**Kick-off: clamshell test socket for six-pad crystal oscillators**

Our test department and two burn-in houses want to test surface-mount oscillators without soldering them down. We will build a socket with a hinged lid that is soldered into the test board. An operator loads it by hand, shuts it, tests, and takes the device out.

**Fits**
- Device: 7.0 x 5.0 mm, 1.5 to 1.9 mm thick. Six pads, each at least 1.0 mm square, lie at 2.54 mm pitch in two rows 3.81 mm apart.
- Board: 1.6 mm thick, with 0.8 mm plated holes on the same grid.
- Tweezers: tips 1.5 mm wide, gripping the device's long sides.

**Targets**
- Force on each pad: 0.25 to 0.6 N for any device thickness.
- Each contact carries 0.5 A at under 100 milliohms.
- Board space with the lid shut, including whatever moves to release it: 24 mm long, 11 mm wide. Sockets stand side by side in rows.
- Height above the board, shut: 13 mm.
- The lid opens by itself past 90 degrees and stays there.
- Closing and releasing each take at most 10 N.
- A 10 N push on the open lid does no damage.
- A knock from above must not open a shut socket.
- Burn-in at 125 °C in oven air; rated from −30 to 150 °C. Boards are washed with isopropanol after soldering.
- Life: 8,000 insertions.

**Business**
We expect 5,000 sockets a year. Unit cost should stay under 15 dollars, with tooling paid off over three years. Processes and suppliers are open.

The designer's answer:

Heights count from the board. Sizes are in mm.

## What the device and the operator ask for

Six pads at 0.25 to 0.6 N need 1.5 to 3.6 N on the device's cover, over a thickness range of 0.4. The hardest mechanical load is the operator's 10 N on the open lid, because the lid is a long lever on a small hinge.

## Decisions

**1. The hinge goes across a short end of the device.** Hinge, latch and opening stop take about 12 beyond the pocket. Along the device's length that gives a 19.3 base. With the hinge on a long side, the same 12 would add to the pocket's 5.35 and make the socket over 17 wide, against 11 allowed. The base is 9.6 wide.

**2. The contacts are sprung plungers in barrels.** A bent leaf has fewer parts. At the 11 width limit it has about 3.0 from the pad to the side wall. A 0.08 copper-alloy leaf of that length, bent the 0.7 that a plunger can sink, sees 3 × 130,000 × 0.08 × 0.7 / (2 × 3.0²) = 1,210 MPa, about its yield. It would have to work on a shorter stroke, which leaves less for tilt and moulding errors. A coil under a plunger does the stroke in a barrel 1.23 across. The tips stand at 5.25 and can sink 0.7, still ending above the barrel's rim at 4.45.

**3. A spring in the lid presses the device.** With a rigid pad, the probes would absorb the whole 0.4 of thickness. At 0.55 N/mm each, that is 0.22 N of the 0.35 N band, leaving 0.13 N for wear and moulding errors. A coil in the lid shares the travel and also lets the device settle level.
- Lid spring: wire 0.3, mean diameter 1.8, five open turns. 71,000 × 0.3⁴ / (8 × 1.8³ × 5) = 2.5 N/mm.
- Probe spring: wire 0.1, mean diameter 0.5, 13 turns. 71,000 × 0.1⁴ / (8 × 0.5³ × 13) = 0.55 N/mm, preloaded by 0.2.
- In balance, a 1.5 device sinks about 0.50 and gets 0.38 N a pad. A 1.9 device sinks about 0.67 and gets 0.47 N.

**4. The latch rocks on a pin and has its own spring.** A flexing hook moulded into the lid would save three parts. Even reaching up to the height limit, its arm would be about 9 long. Bent 1.0 at a thickness of 1.2, it strains 3 × 1.2 × 1.0 / (2 × 9²) = 2.2%, and glass-filled resin breaks below 2%. A thinner arm would strain less, but 8,000 bends in a brittle resin are a risk that a steel spring avoids.
- The hook reaches 1.0 under the base's ledge. Its face is square and lies almost under the pivot, so the lid's lift cannot push it off.
- The hook sits 0.3 below the ledge when the lid is pressed home, so it snaps in despite moulding errors. The lid then rises until the hook bears.
- The tab's top lies ahead of the pivot. A straight knock from above therefore holds the hook in.
- Pushed toward the hinge, the latch clears the ledge at about 12 degrees and stops at 20.

**5. The open lid rests far from its pin.** A stop within the hinge's own 1.4 radius would turn 10 N at 15.2 into 10 × 15.2 / 1.4 = 109 N on the pin. Two rests behind the ears take the lid's heel about 4 from the pin, which cuts this to 38 N, or 19 N a knuckle. They cost 2.8 of length. The knuckles deepen to 3.3 at their roots: 19 × 2.4 / (1.0 × 3.3² / 6) = 25 MPa. The rests set the swing at 105 degrees.

**6. The hinge spring winds tighter as the lid shuts.** It has 9.9 turns of 0.25 wire and gives about 0.25 N mm open and 1.5 N mm shut. Its 1.4 bore shrinks to 1.35, still clear of the 1.2 pin.

**7. The pocket guides at four blocks and two end walls.** It measures 7.3 x 5.3 at the probe tips, so the device floats 0.15 each way on pads that reach 0.5 from their centres. Between the blocks on each long side there is a 1.8 gap for tweezers, 1.75 at the device's underside.

**8. Base, lid and latch are PPS with 40% glass.** It bears the oven, the solder heat and isopropanol. PEEK would too, but at several times the resin price, so the cost aim favours PPS.

**9. The moulds have no side actions.** This also follows from the cost aim. The ledge is open from below, the probe seats lie along the pull, and the cross bores are drilled in a jig.

**10. The soldered probes hold the base down.** Each barrel's shoulder sits on a step in the base at 1.05. The base stands on feet, with a relief 0.5 high between them for washing out flux.

## Making 5,000 a year

- **Base, lid, latch:** injection moulded with 1 degree of draft, then drilled for the pins.
- **Pins (2 alike):** cut from drawn 304 stainless wire on a header, with a knurl rolled at one end.
- **Hinge, latch, pressure and probe springs:** coiled from 301 stainless spring wire and stress relieved.
- **Barrels (6):** turned from phosphor bronze, knurled, drilled, vented for the plating baths, and plated with gold over nickel.
- **Plungers (6):** turned from beryllium copper, ground to a slant at the inner end, and plated the same way.
- **Bought in:** wire, rod and resin only. The probe is our own because its shoulder and knurl hold the base.

## Assembly

1. Drop a spring and a plunger into each barrel and roll the rim over.
2. Press six probes into the base from above, with a hollow punch on the collar.
3. Press the pressure spring into the lid by its wide end turn.
4. Hold the latch spring between the lid's cheeks, slide the latch over it and press in the latch pin.
5. Set the hinge spring in the base, bring in the lid and press in the hinge pin.
6. Close on a shorting dummy to check continuity, then gauge the tails.

## Check against the brief

| Target | Verdict |
|---|---|
| Device and pads | Met: 0.15 float each way; tips on the pad grid |
| Board | Met: 0.55 tails on the grid, 1.4 through a 1.6 board |
| Tweezers 1.5 | Met: 1.75 at the device's underside |
| 0.25 to 0.6 N a pad | Met by calculation: 0.38 to 0.47 N latched. Not shown for each pad while a finger holds the lid down on a 1.9 device: 0.52 N average, shared unevenly by probes on their stops |
| 0.5 A, under 100 milliohms | To be tested |
| 24 x 11 | Met: 21.2 x 9.6 with the latch swung out |
| Height 13 | Met: 11.6 with the hook's play taken up, about 12.0 as the tab is pushed over |
| Opens past 90 degrees | Met: 105; the hinge spring's 0.25 N mm or more lifts the lid, whose 1 g at about 8 weighs in at under 0.1 N mm |
| Close and release at 10 N | To be tested: closing about 3 N; release 3 to 6 N, up to 9 N if friction reaches 0.5 |
| 10 N on the open lid | To be tested: 25 MPa at the knuckle roots and about 150 MPa in the hinge pin are safe, even doubled by a push at one corner, against about 180 for the resin and 500 for drawn 304, but the 0.7 of resin over the pin takes 19 N an ear, or about twice that at a corner, on top of the knurl's grip; work out that stress before release |
| Knock from above | To be tested: a straight knock holds the hook in, a slanting one may not, and then the tab needs a guard |
| −30 to 150 °C, isopropanol | To be tested: the materials bear both, but the springs may set in the heat, and their loss of force is still to be calculated |
| 8,000 insertions | To be tested |
| 15 dollars | Not costed, nor is the tooling, which spreads over 15,000 sockets in three years; both need quotes. PPS, moulds without side actions, drilled cross bores and identical pins and probes serve it |

**Trade-offs I accept**
- A worn probe cannot be changed. The socket is unsoldered and replaced.
- The open lid overhangs the base by more than 5 at the rear, so rows need that room while loading.
- A 1.9 device drives the probes onto their stops while the lid is held fully down. This stays open: if the worst pad then gets over 0.6 N, the lid spring must be shorter.
- Only 0.7 of resin surrounds the hinge pin, so the knurl's fit has close limits: 0.015 to 0.06 of interference at the crests. Whether the ears bear the tightest fit is unsettled.

design.py (build123d, millimetres) builds the pieces and their assembly, and ends with product, the parts list, where each made piece names the folder of its shop programs. Its other words: bodies: what moves as one, the first standing still; joins: how the copies of a body hold; joints: a tree, each at 0 in the pose drawn; after: joints that move first; holds_by: the pair that keeps a setting, or hand, or load; flexible: thin and springy; stops: copies that meet at the end of a range; springs: their two ends; order: each copy with the way it comes from, and how far; show: about six seconds of the product at work; stands: false if it is held, hung or bolted down; mounted: what a wall, door or bench holds; set: formed after fitting; part_of: the larger machine; yearly: how many are made in a year; spec: the ratings, loads, sizes and flows of such a product; tolerances: datums, sizes and fits that matter, by piece.

FILE: design.py
"""Clamshell test socket for six-pad 7 x 5 mm crystal oscillators."""
from math import asin, atan2, cos, degrees, isclose, radians, sin, tan

from build123d import *


DRAFT = 1
LEAN = tan(radians(DRAFT))
WIDTH = 9.6
ROOT_R = 0.2  # inside corners of the mouldings
MARK_DEPTH = 0.1  # ejector and gate marks
OPEN = 105  # swing of the lid
RELEASE = 20  # swing of the latch

# Contact grid and pocket: 7050 six-pad package; the tails enter board holes of 0.8
PITCH, ROWS = 2.54, 3.81
POCKET_W, POCKET_L, LEAD_IN = 5.35, 7.35, 0.2  # at the rim; the draft leaves 5.3 x 7.3 at the probes' tips
GRID = [(side * ROWS / 2, k * PITCH) for side in (-1, 1) for k in (-1, 0, 1)]

# Base: origin on the board, under the middle of the pocket
FRONT, REAR, FLOOR, TOP = -8.4, 8.1, 4.2, 6.6
BLOCK_Y, BLOCK_L = 1.7, 1.6  # locating blocks
MARK_X = 3.8  # line of the blocks' dimples and the posts' marks
DIMPLE_D, DIMPLE_MOUTH, DIMPLE_DEPTH = 0.5, 0.85, 0.8
NOTCH_X, NOTCH_Y, NOTCH_L, NOTCH_DEPTH = 3.6, 4.9, 1.4, 0.8
GROOVE_FROM, GROOVE_TO, GROOVE_DEPTH = -4.05, -4.95, 0.6
INDEX_D, INDEX_DEPTH, RIB_H = 1.5, 0.5, 0.6  # notch and pointed rib of the rear wall
POST_GAP, POST_ROOT, POST_TOP_Y = 5.3, -5.5, -7.4
POST_MARK_D, POST_MARK_Y = 1.2, -6.6
CATCH_W, CATCH_Y, CATCH_LAND, LEDGE = 4.2, -6.95, 0.3, 4.0
RAMP_W, RAMP_TOP_Y = 2.5, -5.85
BAY_W, BAY_Y, EAR_CHAMFER = 6.6, 4.8, 0.7
HINGE_Y, HINGE_Z = 6.8, 5.3  # leaves 0.7 of wall round the pin
HINGE = Vector(HINGE_Y, HINGE_Z)
SILL, SILL_REAR = 3.3, 8.4
REST_Y = 10.9  # the two rests take the open lid's heel far from the hinge
WELL_W, WELL_FLOOR = 4.6, 2.1  # takes the hinge spring's leg
RELIEF_L, RELIEF_H = 9.2, 0.5  # between the feet

# Lid, drawn shut: origin on the hinge
LID_FRONT = FRONT - HINGE_Y
LID_IN, LID_OUT, LID_EDGE_R = 2.4, 4.7, 0.2
# the knuckles deepen toward their roots, which bear 25 MPa when a finger pushes the open lid back with 10 N
KNUCKLE_R, KNUCKLE_GAP, KNUCKLE_T, KNUCKLE_ROOT_Y, KNUCKLE_ROOT_R = 1.4, 4.4, 1.0, -1.9, 0.5
CHEEK_GAP, CHEEK_L, CHEEK_Z = 5.4, 4.2, TOP - HINGE_Z
PAD_W, PAD_L, PAD_Z = 4.2, 4.8, 1.7
LID_MARK_D, LID_MARK_X, LID_MARK_PITCH = 1.5, 3.5, 6.0
GATE_MARK_D = 1.0
CHANNEL_Y, CHANNEL_DEPTH = -4.1, 0.2  # between the knuckles, for the hinge spring's leg
CUP_D, CUP_MOUTH, CUP_FLOOR, CUP_LEAD = 2.4, 2.65, 3.8, 0.4  # the pressure spring's bore and lead-in
PIVOT_Y, PIVOT_Z = -13.2, 3.4
SEAT, SEAT_ANGLE = 1.4, 45  # from the pivot to the face that stops the latch's heel and bears its spring
BAR_RELIEF = 0.25  # only the stop bar's lower edge meets the latch

# Latch: origin on its pivot
LATCH_W, LATCH_TIP = 5.0, -5.9
LATCH_FACE = LID_FRONT - PIVOT_Y
ARM_T, HUB_R = 1.2, 1.2
BITE, HOOK_R, NOSE_LAND = 1.0, 0.15, 0.25
HOOK_PLAY = 0.3  # lets the hook snap in with base, lid and latch each 0.1 off
HOOK_W, EDGE_LAND = 3.9, 0.3  # bevels behind the arm's face centre it between the posts
# the tab stands upright ahead of the pivot: pressed down it sets the hook, pushed rearward (3 to 6 N) it lifts the lid
TAB_LIP, TAB_CREST, TAB_R = Vector(LATCH_FACE, 2.5), Vector(-0.2, 2.6), 0.25
HEEL_L, HEEL_R = 1.9, 0.4
SLOT_W, SLOT_R, ROOF_ANGLE = 3.3, 1.25, 3  # its round end holds the latch spring in line for the pin

# Pins and springs
PIN_D = 1.2
PIN_L, PIN_CHAMFER, PIN_PLAY = 9.4, 0.25, 0.1
# Straight knurls of pins and barrels: only the crests stand over the seat's size, and the flutes take the resin
KNURL_RISE, KNURL_L = 0.03, 1.0
# wire, mean radius and pitch of the torsion springs
HINGE_COIL = HINGE_WIRE, COIL_R, COIL_PITCH = 0.25, 0.825, 0.31
LATCH_COIL = LATCH_WIRE, LATCH_COIL_R, LATCH_PITCH = 0.45, 0.925, 0.46
LEG_ANGLE, TOE_L, TOE_R = 30, 2.5, 0.6  # the long leg meets the lid at this angle
LID_LEG = (LID_IN + CHANNEL_DEPTH - HINGE_WIRE / 2 - COIL_R * cos(radians(LEG_ANGLE))) / sin(radians(LEG_ANGLE))
BASE_LEG, WELL_ANGLE, HINGE_PRELOAD = 2.7, 80, 20
HINGE_TURNS, HINGE_SPRING_X = 10.5 - (OPEN + LEG_ANGLE + WELL_ANGLE) / 360, -1.9
ROOF_LEG_ANGLE, SEAT_LEG_ANGLE, LATCH_PRELOAD = 4, 9, 22  # 4.5 N mm at rest
# the pressure spring is free until a device is shut in; devices 1.5 to 1.9 thick get 0.35 to 0.5 N a contact
PRESSER_WIRE, PRESSER_D, PRESSER_PITCH, PRESSER_TURNS, CLOSED_PITCH = 0.3, 2.1, 0.6, 5, 0.31
# its wide end turn, drawn just into the bore's wall, and as wound: the bore closes it elastically
FOOT_D, FOOT_FREE_D = CUP_D + 0.02, CUP_D + 0.08
# turns, pitch and outside diameter: the foot, a half turn that narrows, open turns, closed end
PRESSER_COILS = [(1, CLOSED_PITCH, FOOT_D), (0.5, PRESSER_PITCH, (FOOT_D + PRESSER_D) / 2),
                 (PRESSER_TURNS - 0.5, PRESSER_PITCH, PRESSER_D), (1, CLOSED_PITCH, PRESSER_D)]

# Probes: origin on the board
NECK_D, RIM_Z, RIM_H = 0.95, 4.45, 0.2
BARREL_D, COLLAR_Z = 1.15, 3.8  # a hollow punch presses the probe in by the flat collar under its neck
CREST_D, KNURL_Z, KNURL_TEETH, KNURL_DEPTH = 1.23, 1.9, 13, 0.15
PILOT_D = CREST_D - KNURL_DEPTH  # leads into the seat, and is the knurl's blank
VENT_D, VENT_Z = 0.4, 1.55  # lets the plating baths through the bore
TIP_D, TIP_Z = 0.45, FLOOR + 1.05
TAIL_D, TAIL_L, TAIL_CHAMFER, TAIL_HOLE = 0.55, 3.0, 0.1, 0.7
SHOULDER_Z, BORE_D, SPRING_BORE_D, MOUTH_D = 1.05, 0.8, 0.65, 0.55
DRILL_ANGLE = 140
DRILL_CONE = SPRING_BORE_D / 2 / tan(radians(DRILL_ANGLE / 2))
HEAD_D, HEAD_Z, STROKE = 0.75, 3.7, 0.7  # the head keeps 0.04 of play when plated
BIAS = 10  # the slanted end tips the plunger's head against the barrel's wall
BIAS_FACE = Plane((0, -HEAD_D / 2, HEAD_Z)).rotated((BIAS, 0, 0))
# the head's cone lies against the rolled rim
HEAD_CONE = [(d / 2, RIM_Z - RIM_H * (d - MOUTH_D) / (BORE_D - MOUTH_D)) for d in (HEAD_D, TIP_D)]
SPRING_Z, SPRING_D, SPRING_WIRE, SPRING_TURNS, SPRING_FREE = 1.25, 0.6, 0.1, 13, 2.65


def polar(length, angle):
    return Vector(length * cos(radians(angle)), length * sin(radians(angle)))


def on_slope(offset, angle, y=None, z=None):
    """The point (y, z) on a line that rises at angle and passes offset to the right of the origin."""
    foot, rise = polar(offset, angle - 90), tan(radians(angle))
    if z is None:
        return Vector(y, foot.Y + (y - foot.X) * rise)
    return Vector(foot.X + (z - foot.Y) / rise, z)


def leg_length(distance, angle):
    """The latch spring's leg whose tip meets, at angle, a face that lies distance from the coil's axis."""
    return (distance - (LATCH_COIL_R + LATCH_WIRE / 2) * cos(radians(angle))) / sin(radians(angle))


def level(z, way):
    """The plane at height z, facing up (way > 0) or down."""
    return Plane((0, 0, z), z_dir=(0, 0, way))


def block(width, length, z_from, z_to, angle=DRAFT):
    """A block that narrows by the draft from z_from to z_to."""
    with BuildPart() as part:
        with Locations((0, 0, (z_from + z_to) / 2)):
            Box(width, length, abs(z_to - z_from))
        draft(part.faces().filter_by(Axis.Z, reverse=True), level(z_from, z_to - z_from), angle)
    return part.part


def outline(*corners):
    return Face(Wire.make_polygon(corners))


def across(side_view, width, wide_at=None):
    """A side view (y, z) extruded across the socket, with draft away from the plane wide_at."""
    with BuildPart() as part:
        extrude(Plane.YZ.offset(-width / 2) * side_view, width, dir=(1, 0, 0))
        if wide_at:
            draft(part.faces().filter_by(Axis.X), wide_at, DRAFT)
    return part.part


def tangent_angle(centre, radius):
    """The slope of the line from the origin that passes radius to the left of centre."""
    return degrees(atan2(centre.Y, centre.X) + asin(radius / centre.length))


# The latch's round heel meets the lid's seat at the end of the release
HEEL = polar(SEAT - HEEL_R, SEAT_ANGLE + RELEASE - 90) + polar(HEEL_L, SEAT_ANGLE + RELEASE)
# The latch spring's legs reach the roof of the latch's slot and the lid's seat
LATCH_TURNS = 5.5 + (SEAT_ANGLE - SEAT_LEG_ANGLE - ROOF_ANGLE - ROOF_LEG_ANGLE) / 360
ROOF_LEG, SEAT_LEG = leg_length(SLOT_R, ROOF_LEG_ANGLE), leg_length(SEAT, SEAT_LEG_ANGLE)


def hinge_room(width=WIDTH, rear=REST_Y):
    """The bay between the ears, the spring's well, and the room over the rests that stop the open lid."""
    wall = [(BAY_Y + (TOP - z) * LEAN, z) for z in (TOP, SILL, WELL_FLOOR)]
    leg_seat = [HINGE + on_slope(COIL_R + HINGE_WIRE / 2, WELL_ANGLE, z=z - HINGE_Z) for z in (WELL_FLOOR, SILL)]
    heel = (KNUCKLE_R + LID_IN * LEAN, 90 - OPEN + DRAFT)  # the lid's drafted rear face
    land = [HINGE + on_slope(*heel, z=SILL - HINGE_Z), HINGE + on_slope(*heel, y=rear - HINGE_Y)]
    with BuildPart() as room:
        add(across(outline(*wall[:2], (SILL_REAR, SILL), (SILL_REAR, TOP)), BAY_W, level(TOP, -1)))
        add(across(outline(*wall[1:], *leg_seat), WELL_W, level(SILL, -1)))
        add(across(outline((REAR, LEDGE), ((REAR + SILL_REAR) / 2, SILL), *land, (rear, LEDGE)), width))
    return room.part


def probe_seat():
    """A drafted mouth, a straight seat for the knurl, and the step by which the soldered probe holds the base down."""
    r, grip_z = BARREL_D / 2, KNURL_Z + KNURL_L
    with BuildPart() as seat:
        with BuildSketch(Plane.XZ):
            Polygon((0, 0), (TAIL_HOLE / 2, 0), (TAIL_HOLE / 2, SHOULDER_Z), (r, SHOULDER_Z), (r, grip_z),
                    (r + (RIM_Z - grip_z) * LEAN, RIM_Z), (0, RIM_Z), align=None)
        revolve(axis=Axis.Z)
    return seat.part


def make_base(drilled=True):
    with BuildPart() as base:
        # body, with the gap between the front posts
        for z, rear in ((0, REST_Y), (TOP, REAR)):
            with Locations((0, (FRONT + rear) / 2)):
                add(block(WIDTH, rear - FRONT, LEDGE, z))
            with Locations((0, FRONT)):
                add(block(POST_GAP, 2 * (POST_ROOT - FRONT), LEDGE, z, -DRAFT), mode=Mode.SUBTRACT)
        chamfer(base.edges().group_by(Axis.Z)[-1].sort_by(Axis.Y)[-1], EAR_CHAMFER)
        add(across(outline((FRONT, LEDGE), (POST_TOP_Y, TOP), (FRONT, TOP)), WIDTH), mode=Mode.SUBTRACT)

        # pocket, tweezer gaps between the locating blocks, and lead-in
        add(block(POCKET_W, POCKET_L, TOP, FLOOR), mode=Mode.SUBTRACT)
        add(block(2 * WIDTH, 2 * BLOCK_Y - BLOCK_L, TOP, FLOOR), mode=Mode.SUBTRACT)
        end_gap = (POCKET_L - BLOCK_L) / 2 - BLOCK_Y
        with GridLocations(0, POCKET_L - end_gap, 1, 2):
            add(block(2 * WIDTH, end_gap, TOP, FLOOR), mode=Mode.SUBTRACT)
        floor = base.edges().filter_by_position(Axis.Z, FLOOR - ROOT_R / 2, FLOOR + ROOT_R).filter_by(Plane.XY)
        fillet(floor.filter_by(lambda e: abs(e.center().X) < WIDTH / 2 - ROOT_R), ROOT_R)
        rim = base.edges().group_by(Axis.Z)[-1]
        chamfer([e for e in rim if isclose(abs(e.center().X), POCKET_W / 2)
                 or isclose(abs(e.center().Y), POCKET_L / 2)], LEAD_IN)

        # hinge bay, gap between the rests, and the rear wall's rib
        add(hinge_room(), mode=Mode.SUBTRACT)
        with Locations((0, REST_Y)):
            add(block(POST_GAP, 2 * (REST_Y - SILL_REAR), SILL, 0, -DRAFT), mode=Mode.SUBTRACT)
        with BuildSketch(Plane.XY.offset(WELL_FLOOR)):
            with Locations((0, BAY_Y)):
                RegularPolygon(RIB_H, 4)
        extrude(amount=TOP - WELL_FLOOR, taper=DRAFT)

        # catch: a ramp for the hook's nose, with the ledge under it
        for width, top_y in ((CATCH_W, POST_ROOT + (TOP - LEDGE) * LEAN), (RAMP_W, RAMP_TOP_Y)):
            ramp = outline((CATCH_Y, LEDGE), (GROOVE_TO, LEDGE), (GROOVE_TO, TOP), (top_y, TOP),
                           (CATCH_Y, LEDGE + CATCH_LAND))
            add(across(ramp, width, level(LEDGE, 1)))

        # corner notches, front groove, index notch, dimples and ejector marks
        with GridLocations(WIDTH, 2 * NOTCH_Y, 2, 2):
            add(block(WIDTH - 2 * NOTCH_X, NOTCH_L, TOP, TOP - NOTCH_DEPTH), mode=Mode.SUBTRACT)
        groove = outline((GROOVE_FROM, TOP), (GROOVE_TO, TOP), (GROOVE_TO, TOP - GROOVE_DEPTH))
        add(across(groove, WIDTH), mode=Mode.SUBTRACT)
        with Locations((0, POCKET_L / 2, TOP)):
            Hole(INDEX_D / 2, INDEX_DEPTH)
        with Locations((0, 0, TOP)), GridLocations(2 * MARK_X, 2 * BLOCK_Y, 2, 2):
            CounterSinkHole(DIMPLE_D / 2, DIMPLE_MOUTH / 2, DIMPLE_DEPTH, 90)
        with Locations((0, POST_MARK_Y, TOP)), GridLocations(2 * MARK_X, 0, 2, 1):
            Hole(POST_MARK_D / 2, MARK_DEPTH)

        # relief between the feet, and the probes' seats
        add(block(2 * WIDTH, RELIEF_L, 0, RELIEF_H), mode=Mode.SUBTRACT)
        fillet(base.edges(Select.LAST).filter_by(Axis.X).group_by(Axis.Z)[-1], ROOT_R)
        with Locations(*GRID):
            add(probe_seat(), mode=Mode.SUBTRACT)

        # drilled: the hinge pin's seat
        if drilled:
            with Locations((0, HINGE_Y, HINGE_Z)):
                Cylinder(PIN_D / 2, WIDTH, rotation=(0, 90, 0), mode=Mode.SUBTRACT)
    return base.part


def latch_notch():
    """The room between the lid's cheeks: it leaves the stop bar and the sloping seat."""
    pivot = Vector(PIVOT_Y, PIVOT_Z)
    bar_y = LID_FRONT + ARM_T
    seat = [pivot + on_slope(SEAT, SEAT_ANGLE, z=z) for z in (-SEAT, LID_OUT - PIVOT_Z)]
    notch = outline((LID_FRONT, CHEEK_Z), (bar_y, CHEEK_Z), (bar_y + BAR_RELIEF, PIVOT_Z - SEAT), *seat,
                    (LID_FRONT, LID_OUT))
    return across(notch, CHEEK_GAP, level(LID_OUT, -1))


def leg_channel():
    return block(KNUCKLE_GAP, -2 * CHANNEL_Y, LID_IN, LID_IN + CHANNEL_DEPTH)


def make_lid(drilled=True):
    with BuildPart() as lid:
        with Locations((0, (LID_FRONT + KNUCKLE_R) / 2)):
            add(block(WIDTH, KNUCKLE_R - LID_FRONT, LID_IN, LID_OUT))
        fillet(lid.edges().group_by(Axis.Z)[-1], LID_EDGE_R)

        # cheeks, which land on the base's posts
        with Locations((0, LID_FRONT + CHEEK_L / 2)):
            add(block(WIDTH, CHEEK_L, LID_IN, CHEEK_Z))
        root = LID_FRONT + CHEEK_L
        add(across(outline((root, LID_IN), (root - LID_IN + CHEEK_Z, CHEEK_Z), (root, CHEEK_Z)), WIDTH),
            mode=Mode.SUBTRACT)
        add(latch_notch(), mode=Mode.SUBTRACT)

        # knuckles
        with BuildSketch(mode=Mode.PRIVATE) as knuckle:
            Circle(KNUCKLE_R)
            foot = Vector(KNUCKLE_ROOT_Y, LID_IN)
            tangent = polar(KNUCKLE_R, tangent_angle(foot, -KNUCKLE_R) + 90)
            Polygon((KNUCKLE_R, 0), (KNUCKLE_R, LID_IN), foot, tangent, align=None)
        with GridLocations(KNUCKLE_GAP + KNUCKLE_T, 0, 2, 1):
            add(across(knuckle.sketch, KNUCKLE_T, level(LID_IN, -1)))
        fillet(lid.edges(Select.LAST).filter_by(Axis.X).group_by(Axis.Z)[-1].group_by(Axis.Y)[0], KNUCKLE_ROOT_R)

        # pad over the pocket; its bore grips the pressure spring's wide end turn
        with Locations((0, -HINGE_Y)):
            add(block(PAD_W, PAD_L, LID_IN, PAD_Z))
        fillet(lid.edges(Select.LAST).group_by(Axis.Z)[-1], ROOT_R)
        with Locations(Location((0, -HINGE_Y, PAD_Z), (180, 0, 0))):
            Hole(CUP_D / 2, CUP_FLOOR - PAD_Z)
            Cone(CUP_D / 2, CUP_MOUTH / 2, CUP_LEAD, align=(Align.CENTER, Align.CENTER, Align.MAX), mode=Mode.SUBTRACT)

        # the spring leg's channel, ejector marks and the gate's mark
        add(leg_channel(), mode=Mode.SUBTRACT)
        with Locations((0, -HINGE_Y, LID_IN)), GridLocations(2 * LID_MARK_X, LID_MARK_PITCH, 2, 2):
            Cylinder(LID_MARK_D / 2, 2 * MARK_DEPTH, mode=Mode.SUBTRACT)
        with Locations((MARK_X, LID_FRONT, LID_IN)):
            Cylinder(GATE_MARK_D / 2, 2 * MARK_DEPTH, rotation=(90, 0, 0))

        # drilled: running bore for the hinge pin, seat for the latch pin
        if drilled:
            Cylinder((PIN_D + PIN_PLAY) / 2, WIDTH, rotation=(0, 90, 0), mode=Mode.SUBTRACT)
            with Locations((0, PIVOT_Y, PIVOT_Z)):
                Cylinder(PIN_D / 2, WIDTH, rotation=(0, 90, 0), mode=Mode.SUBTRACT)
    return lid.part


def make_latch(drilled=True):
    under, back = tangent_angle(HEEL, HUB_R - HEEL_R), tangent_angle(HEEL - TAB_CREST, HEEL_R)
    hub = on_slope(HUB_R, under, z=-HUB_R)
    heel = Axis(hub, polar(1, under)).intersect(Axis(TAB_CREST, polar(1, back)))
    arm_y, nose_y = LATCH_FACE + ARM_T, CATCH_Y + BITE - HINGE_Y - PIVOT_Y
    hook_z = LEDGE - HOOK_PLAY - HINGE_Z - PIVOT_Z
    with BuildPart() as latch:
        with BuildSketch(mode=Mode.PRIVATE) as side:
            Polygon(TAB_LIP, (LATCH_FACE, LATCH_TIP), (arm_y, LATCH_TIP), (nose_y, hook_z - NOSE_LAND),
                    (nose_y, hook_z), (arm_y, hook_z), (arm_y, -HUB_R), hub, heel, TAB_CREST, align=None)
            for corner, radius in (((arm_y, hook_z), HOOK_R), (hub, HUB_R), (heel, HEEL_R), (TAB_CREST, TAB_R),
                                   (TAB_LIP, TAB_R)):
                fillet(side.vertices().sort_by_distance(corner)[0], radius)
        add(across(side.sketch, LATCH_W, Plane.ZX.offset(LATCH_FACE)))

        # bevelled sides of arm and hook, below the stop bar
        with BuildSketch(Plane.XY.offset(LATCH_TIP)):
            Polygon((LATCH_W / 2, LATCH_FACE + EDGE_LAND), (LATCH_W / 2, nose_y),
                    (HOOK_W / 2 - (nose_y - arm_y) * LEAN, nose_y), (HOOK_W / 2, arm_y), align=None)
            mirror(about=Plane.YZ)
        extrude(amount=CHEEK_Z - PIVOT_Z - LATCH_TIP, dir=(0, 0, 1), mode=Mode.SUBTRACT)

        # slot for the spring, open to the rear, and drilled pivot bore
        with BuildSketch(mode=Mode.PRIVATE) as slot:
            Circle(SLOT_R)
            Polygon((arm_y, 0), (arm_y, -SLOT_R), (heel.X, -SLOT_R), on_slope(-SLOT_R, ROOF_ANGLE, y=heel.X),
                    polar(SLOT_R, ROOF_ANGLE + 90), align=None)
        add(across(slot.sketch, SLOT_W, Plane.XZ.offset(-heel.X)), mode=Mode.SUBTRACT)
        if drilled:
            Cylinder((PIN_D + PIN_PLAY) / 2, WIDTH, rotation=(0, 90, 0), mode=Mode.SUBTRACT)
    return latch.part


def pin_profile(knurled=True):
    r, end, c, rise = PIN_D / 2, PIN_L / 2, PIN_CHAMFER, KNURL_RISE
    start = end - c - KNURL_L
    band = [(r, start), (r + rise, start + rise), (r + rise, end - c - rise)] if knurled else [(r, end - c)]
    return [(0, -end), (r - c, -end), (r, c - end), *band, (r - c, end), (0, end)]


def make_pin(knurled=True):
    with BuildPart() as pin:
        with BuildSketch(Plane.XZ):
            Polygon(*pin_profile(knurled), align=None)
        revolve(axis=Axis.Z)
    return pin.part


def wire_along(path, wire):
    with BuildPart() as spring:
        with BuildSketch(Plane(path @ 0, z_dir=path % 0)):
            Circle(wire / 2)
        sweep(path=path)
    return spring.part


def torsion_spring(wire, radius, pitch, turns, first_leg, last_leg, toe=0):
    with BuildLine() as path:
        Line((radius, -first_leg), (radius, 0))
        coil = Helix(pitch, turns * pitch, radius)
        knee = coil @ 1 + polar(last_leg, 360 * turns + 90)
        if toe:
            FilletPolyline(coil @ 1, knee, knee - (0, 0, toe), radius=TOE_R)
        else:
            Line(coil @ 1, knee)
    return wire_along(path.wire(), wire)


def make_hinge_spring():
    return torsion_spring(*HINGE_COIL, HINGE_TURNS, BASE_LEG, LID_LEG, TOE_L)


def make_latch_spring():
    return torsion_spring(*LATCH_COIL, LATCH_TURNS, ROOF_LEG, SEAT_LEG)


def make_pressure_spring():
    with BuildLine() as path:
        start, angle = Vector((FOOT_D - PRESSER_WIRE) / 2, 0, PRESSER_WIRE / 2), 0
        for turns, pitch, d in PRESSER_COILS:
            r = (d - PRESSER_WIRE) / 2
            coil = Helix(pitch, turns * pitch, r, mode=Mode.PRIVATE)
            coil = Pos(start - polar(r, angle)) * Rot(0, 0, angle) * coil
            add(coil)
            start, angle = coil @ 1, angle + 360 * turns
    return wire_along(path.wire(), PRESSER_WIRE)


def make_barrel(rolled=True):
    """The probe's barrel and tail; its rim is rolled in over the plunger's head."""
    r, pilot, neck, bore, step, tail = (d / 2 for d in (BARREL_D, PILOT_D, NECK_D, BORE_D, SPRING_BORE_D, TAIL_D))
    crest, grip_z, neck_z, step_z = CREST_D / 2, KNURL_Z + KNURL_L, RIM_Z - RIM_H, HEAD_Z - STROKE
    mouth = MOUTH_D / 2 if rolled else bore
    with BuildPart() as barrel:
        with BuildSketch(Plane.XZ):
            Polygon((0, -TAIL_L), (tail - TAIL_CHAMFER, -TAIL_L), (tail, TAIL_CHAMFER - TAIL_L), (tail, SHOULDER_Z),
                    (pilot, SHOULDER_Z), (pilot, KNURL_Z), (crest, KNURL_Z), (crest, grip_z), (pilot, grip_z),
                    (r, step_z), (r, COLLAR_Z), (neck, COLLAR_Z), (neck, neck_z),
                    (mouth + neck - bore, RIM_Z), (mouth, RIM_Z), (bore, neck_z), (bore, step_z), (step, step_z),
                    (step, SPRING_Z), (0, SPRING_Z - DRILL_CONE), align=None)
        revolve(axis=Axis.Z)

        # the knurl's flutes, and the vent
        with BuildSketch(Plane.XY.offset(KNURL_Z)):
            with PolarLocations(crest, KNURL_TEETH):
                RegularPolygon(KNURL_DEPTH, 4)
        extrude(amount=KNURL_L, mode=Mode.SUBTRACT)
        with Locations((r, 0, VENT_Z)):
            Cylinder(VENT_D / 2, BARREL_D, rotation=(0, 90, 0), mode=Mode.SUBTRACT)
    return barrel.part


def make_plunger():
    with BuildPart() as plunger:
        with BuildSketch(Plane.XZ):
            with BuildLine():
                side = Polyline((0, TIP_Z), (0, HEAD_Z), (HEAD_D / 2, HEAD_Z), *HEAD_CONE,
                                (TIP_D / 2, TIP_Z - TIP_D / 2))
                TangentArc(side @ 1, side @ 0, tangent=(0, 1))
            make_face()
        revolve(axis=Axis.Z)
        split(bisect_by=BIAS_FACE)
    return plunger.part


def make_probe_spring():
    with BuildPart() as spring:
        with BuildSketch():
            Circle(SPRING_D / 2)
            Circle(SPRING_D / 2 - SPRING_WIRE, mode=Mode.SUBTRACT)
        extrude(amount=HEAD_Z - SPRING_Z)
    return spring.part


# Places: the socket stands on its tails, with the lid open
ON_BOARD = Pos(0, 0, TAIL_L)
AT_HINGE = ON_BOARD * Pos(0, HINGE_Y, HINGE_Z)
AT_LID = AT_HINGE * Rot(-OPEN, 0, 0)
AT_LATCH = AT_LID * Pos(0, PIVOT_Y, PIVOT_Z)
AT_PRESSER = AT_LID * Pos(0, -HINGE_Y, CUP_FLOOR) * Rot(180, 0, 0)
AT_PROBES = [ON_BOARD * Pos(x, y) for x, y in GRID]
CROSSWISE = Plane.YZ.location
AT_HINGE_SPRING = AT_HINGE * CROSSWISE * Pos(0, 0, HINGE_SPRING_X) * Rot(0, 0, WELL_ANGLE - 90)
AT_LATCH_SPRING = (AT_LATCH * CROSSWISE * Pos(0, 0, -LATCH_TURNS * LATCH_PITCH / 2)
                   * Rot(0, 0, ROOF_ANGLE + ROOF_LEG_ANGLE + 90))

if __name__ == "__main__":
    pin, barrel, plunger, probe_spring = make_pin(), make_barrel(), make_plunger(), make_probe_spring()
    assembly = Compound(children=[
        ON_BOARD * make_base(),  # Base-1
        AT_LID * make_lid(),  # Lid-1
        AT_LATCH * make_latch(),  # Latch-1
        AT_HINGE * CROSSWISE * pin,  # Pin-1
        AT_LATCH * CROSSWISE * pin,  # Pin-2
        AT_HINGE_SPRING * make_hinge_spring(),  # Hinge spring-1
        AT_LATCH_SPRING * make_latch_spring(),  # Latch spring-1
        AT_PRESSER * make_pressure_spring(),  # Pressure spring-1
        *[place * barrel for place in AT_PROBES],  # Barrel
        *[place * plunger for place in AT_PROBES],  # Plunger
        *[place * Pos(0, 0, SPRING_Z) * probe_spring for place in AT_PROBES],  # Probe spring
    ])


def point(place, x=0, y=0, z=0):
    return list((place * Pos(x, y, z)).position)


def way(place, x, y, z):
    return list((place * Pos(x, y, z)).position - place.position)


def leg_tip(place, coil, turns, leg):
    """The end of the leg that leaves a torsion spring's coil after so many turns."""
    _, radius, pitch = coil
    return point(place * Pos(0, 0, turns * pitch) * Rot(0, 0, 360 * turns), radius, leg)


PROBES = dict(enumerate(AT_PROBES, 1))
UP, RIGHT = [0, 0, 1], [1, 0, 0]
FINGER = 10  # rated force on lid and tab, N
ON_RAMP, OVER_RAMP, RIDE = OPEN - 12, OPEN - 3, 12  # lid angles at the ramp's ends, and the latch's swing over it
KNURL_X = (PIN_L - KNURL_L) / 2 - PIN_CHAMFER  # the middle of a pin's knurl
# limits on the diameters that hold the pins, the probes and the pressure spring
PIN_CREST_BAND, PIN_SEAT_BAND, PROBE_SEAT_BAND, CUP_BAND = [-0.025, 0], [0, 0.02], [0, 0.06], [-0.035, 0.035]
RESIN = {"material": "PPS-GF40", "finish": "black plastic"}
STAINLESS = {"material": "stainless steel 304", "finish": "stainless steel"}
SPRING_STEEL = {"material": "stainless spring steel 301", "finish": "stainless steel"}

product = {
    "name": "Clamshell test socket for 7 x 5 crystal oscillators",
    "yearly": 5000,
    "pieces": {
        "Base": {"folder": "base", **RESIN},
        "Lid": {"folder": "lid", **RESIN},
        "Latch": {"folder": "latch", **RESIN},
        "Pin": {"folder": "pin", **STAINLESS},
        "Hinge spring": {"folder": "hinge_spring", **SPRING_STEEL, "flexible": True},
        "Latch spring": {"folder": "latch_spring", **SPRING_STEEL, "flexible": True},
        "Pressure spring": {"folder": "pressure_spring", **SPRING_STEEL, "flexible": True},
        "Barrel": {"folder": "barrel", "material": "phosphor bronze", "finish": "gold", "set": True},
        "Plunger": {"folder": "plunger", "material": "beryllium copper", "finish": "gold"},
        "Probe spring": {"folder": "probe_spring", **SPRING_STEEL},
    },
    "bodies": {
        "base": ["Base-1", "Pin-1"],
        "lid": ["Lid-1", "Pin-2", "Pressure spring-1", "Latch spring-1"],
        "latch": ["Latch-1"],
        **{f"plunger {n}": [f"Plunger-{n}"] for n in PROBES},
    },
    # pins and barrels hold by their knurls, the pressure spring by its sprung end turn
    "joins": [["Pin-1", "Base-1", "press"], ["Pin-2", "Lid-1", "press"], ["Pressure spring-1", "Lid-1", "press"],
              *[[f"Barrel-{n}", "Base-1", "press"] for n in PROBES]],
    "tolerances": {
        "Base": {"features": [{"at": [KNURL_X, HINGE_Y, HINGE_Z], "size": PIN_SEAT_BAND},
                              *[{"at": [x, y, KNURL_Z], "size": PROBE_SEAT_BAND} for x, y in GRID]]},
        "Lid": {"features": [{"at": [KNURL_X, PIVOT_Y, PIVOT_Z], "size": PIN_SEAT_BAND},
                             {"at": [0, -HINGE_Y, CUP_FLOOR - PRESSER_WIRE], "d": CUP_D, "size": CUP_BAND}]},
        "Pin": {"features": [{"at": [PIN_D / 2 + KNURL_RISE, 0, KNURL_X], "size": PIN_CREST_BAND}]},
    },
    "joints": [
        # only opening needs the tab pushed first: in closing, the ramp swings it aside
        # the latch holds the lid shut; open, the hinge spring holds it on the rests
        {"name": "lid", "type": "hinge", "on": "base", "moves": "lid", "at": point(AT_HINGE), "axis": RIGHT,
         "range": [0, OPEN], "after": {"latch": RELEASE}, "holds_by": ["Latch-1", "Base-1"]},
        {"name": "latch", "type": "hinge", "on": "lid", "moves": "latch", "at": point(AT_LATCH), "axis": [-1, 0, 0],
         "range": [0, RELEASE]},
        *[{"name": f"probe {n}", "type": "slide", "on": "base", "moves": f"plunger {n}", "at": point(at, z=HEAD_Z),
           "axis": [0, 0, -1], "range": [0, STROKE]} for n, at in PROBES.items()],
    ],
    "stops": [
        *[{"joint": "lid", "at": at, "between": ["Lid-1", "Base-1"]} for at in (0, OPEN)],
        *[{"joint": "latch", "at": at, "between": ["Latch-1", "Lid-1"]} for at in (0, RELEASE)],
        *[{"joint": f"probe {n}", "at": at, "between": [f"Plunger-{n}", f"Barrel-{n}"]}
          for n in PROBES for at in (0, STROKE)],
    ],
    "springs": [
        {"copy": "Hinge spring-1", "from": ["base", leg_tip(AT_HINGE_SPRING, HINGE_COIL, 0, -BASE_LEG)],
         "to": ["lid", leg_tip(AT_HINGE_SPRING * Pos(0, 0, -TOE_L), HINGE_COIL, HINGE_TURNS, LID_LEG)]},
        {"copy": "Latch spring-1", "from": ["lid", leg_tip(AT_LATCH_SPRING, LATCH_COIL, LATCH_TURNS, SEAT_LEG)],
         "to": ["latch", leg_tip(AT_LATCH_SPRING, LATCH_COIL, 0, -ROOF_LEG)]},
        *[{"copy": f"Probe spring-{n}", "from": ["base", point(at, z=SPRING_Z)],
           "to": [f"plunger {n}", point(at, z=HEAD_Z)]} for n, at in PROBES.items()],
    ],
    "order": [
        {"put": ["Base-1"]},
        *[step for n in PROBES for step in (
            {"group": f"probe {n}", "steps": [
                {"put": [f"Barrel-{n}"]},
                {"put": [f"Probe spring-{n}"], "from": UP, "travel": 5},
                {"put": [f"Plunger-{n}"], "from": UP, "travel": 3}]},  # then the rim is rolled in
            {"put": [f"@probe {n}"], "from": UP, "travel": 11})],
        {"group": "lid", "steps": [
            {"put": ["Lid-1"]},
            {"put": ["Pressure spring-1"], "from": way(AT_LID, 0, 0, -1), "travel": 6},
            {"put": ["Latch spring-1"], "from": way(AT_LID, 0, -1, 0), "travel": 6},
            {"put": ["Latch-1"], "from": way(AT_LID, 0, -1, 0), "travel": 7},
            {"put": ["Pin-2"], "from": RIGHT, "travel": 11}]},
        {"put": ["Hinge spring-1"], "from": UP, "travel": 6},
        {"put": ["@lid"], "from": way(AT_LID, 0, 0, 1), "travel": 8},
        {"put": ["Pin-1"], "from": RIGHT, "travel": 11},
    ],
    "show": [
        {"move": {f"probe {n}": STROKE for n in PROBES}, "seconds": 0.6},
        {"move": {f"probe {n}": 0 for n in PROBES}, "seconds": 0.4},
        # the lid shuts: the hook rides down the ramp and snaps under the ledge
        {"move": {"lid": ON_RAMP}, "seconds": 1.3},
        {"move": {"lid": OVER_RAMP, "latch": RIDE}, "seconds": 0.6},
        {"move": {"lid": OPEN}, "seconds": 0.2},
        {"move": {"latch": 0}, "seconds": 0.2},
        {"move": {"lid": OPEN}, "seconds": 1},
        # a finger pushes the tab toward the hinge and the lid springs open
        {"move": {"latch": RELEASE}, "seconds": 0.6},
        {"move": {"lid": ON_RAMP}, "seconds": 0.3},
        {"move": {"lid": 0, "latch": 0}, "seconds": 0.8},
    ],
    "stands": False,
    "mounted": [f"Barrel-{n}" for n in PROBES],  # soldered in; their shoulders hold the base's feet on the board
    "part_of": "oscillator test board",
    "spec": {
        "mates": [["Base-1", "7050 six-pad package pocket"], ["Barrel-1", "board holes 0.8 on 2.54 x 3.81"]],
        "work": [{"drive": "lid", "by": "finger", "out": "lid", "travel": OPEN},
                 {"drive": "latch", "by": "finger", "out": "latch", "travel": RELEASE}],
        "loads": [{"joint": "lid", "newtons": FINGER}, {"joint": "latch", "newtons": FINGER},
                  {"on": "Lid-1", "newtons": FINGER, "way": way(AT_LID, 0, 0, 1),
                   "at": point(AT_LID, MARK_X, LID_FRONT, LID_IN)}],
        "range_c": [-30, 150],
        "volts": 5,
        "grams": 2,
    },
}
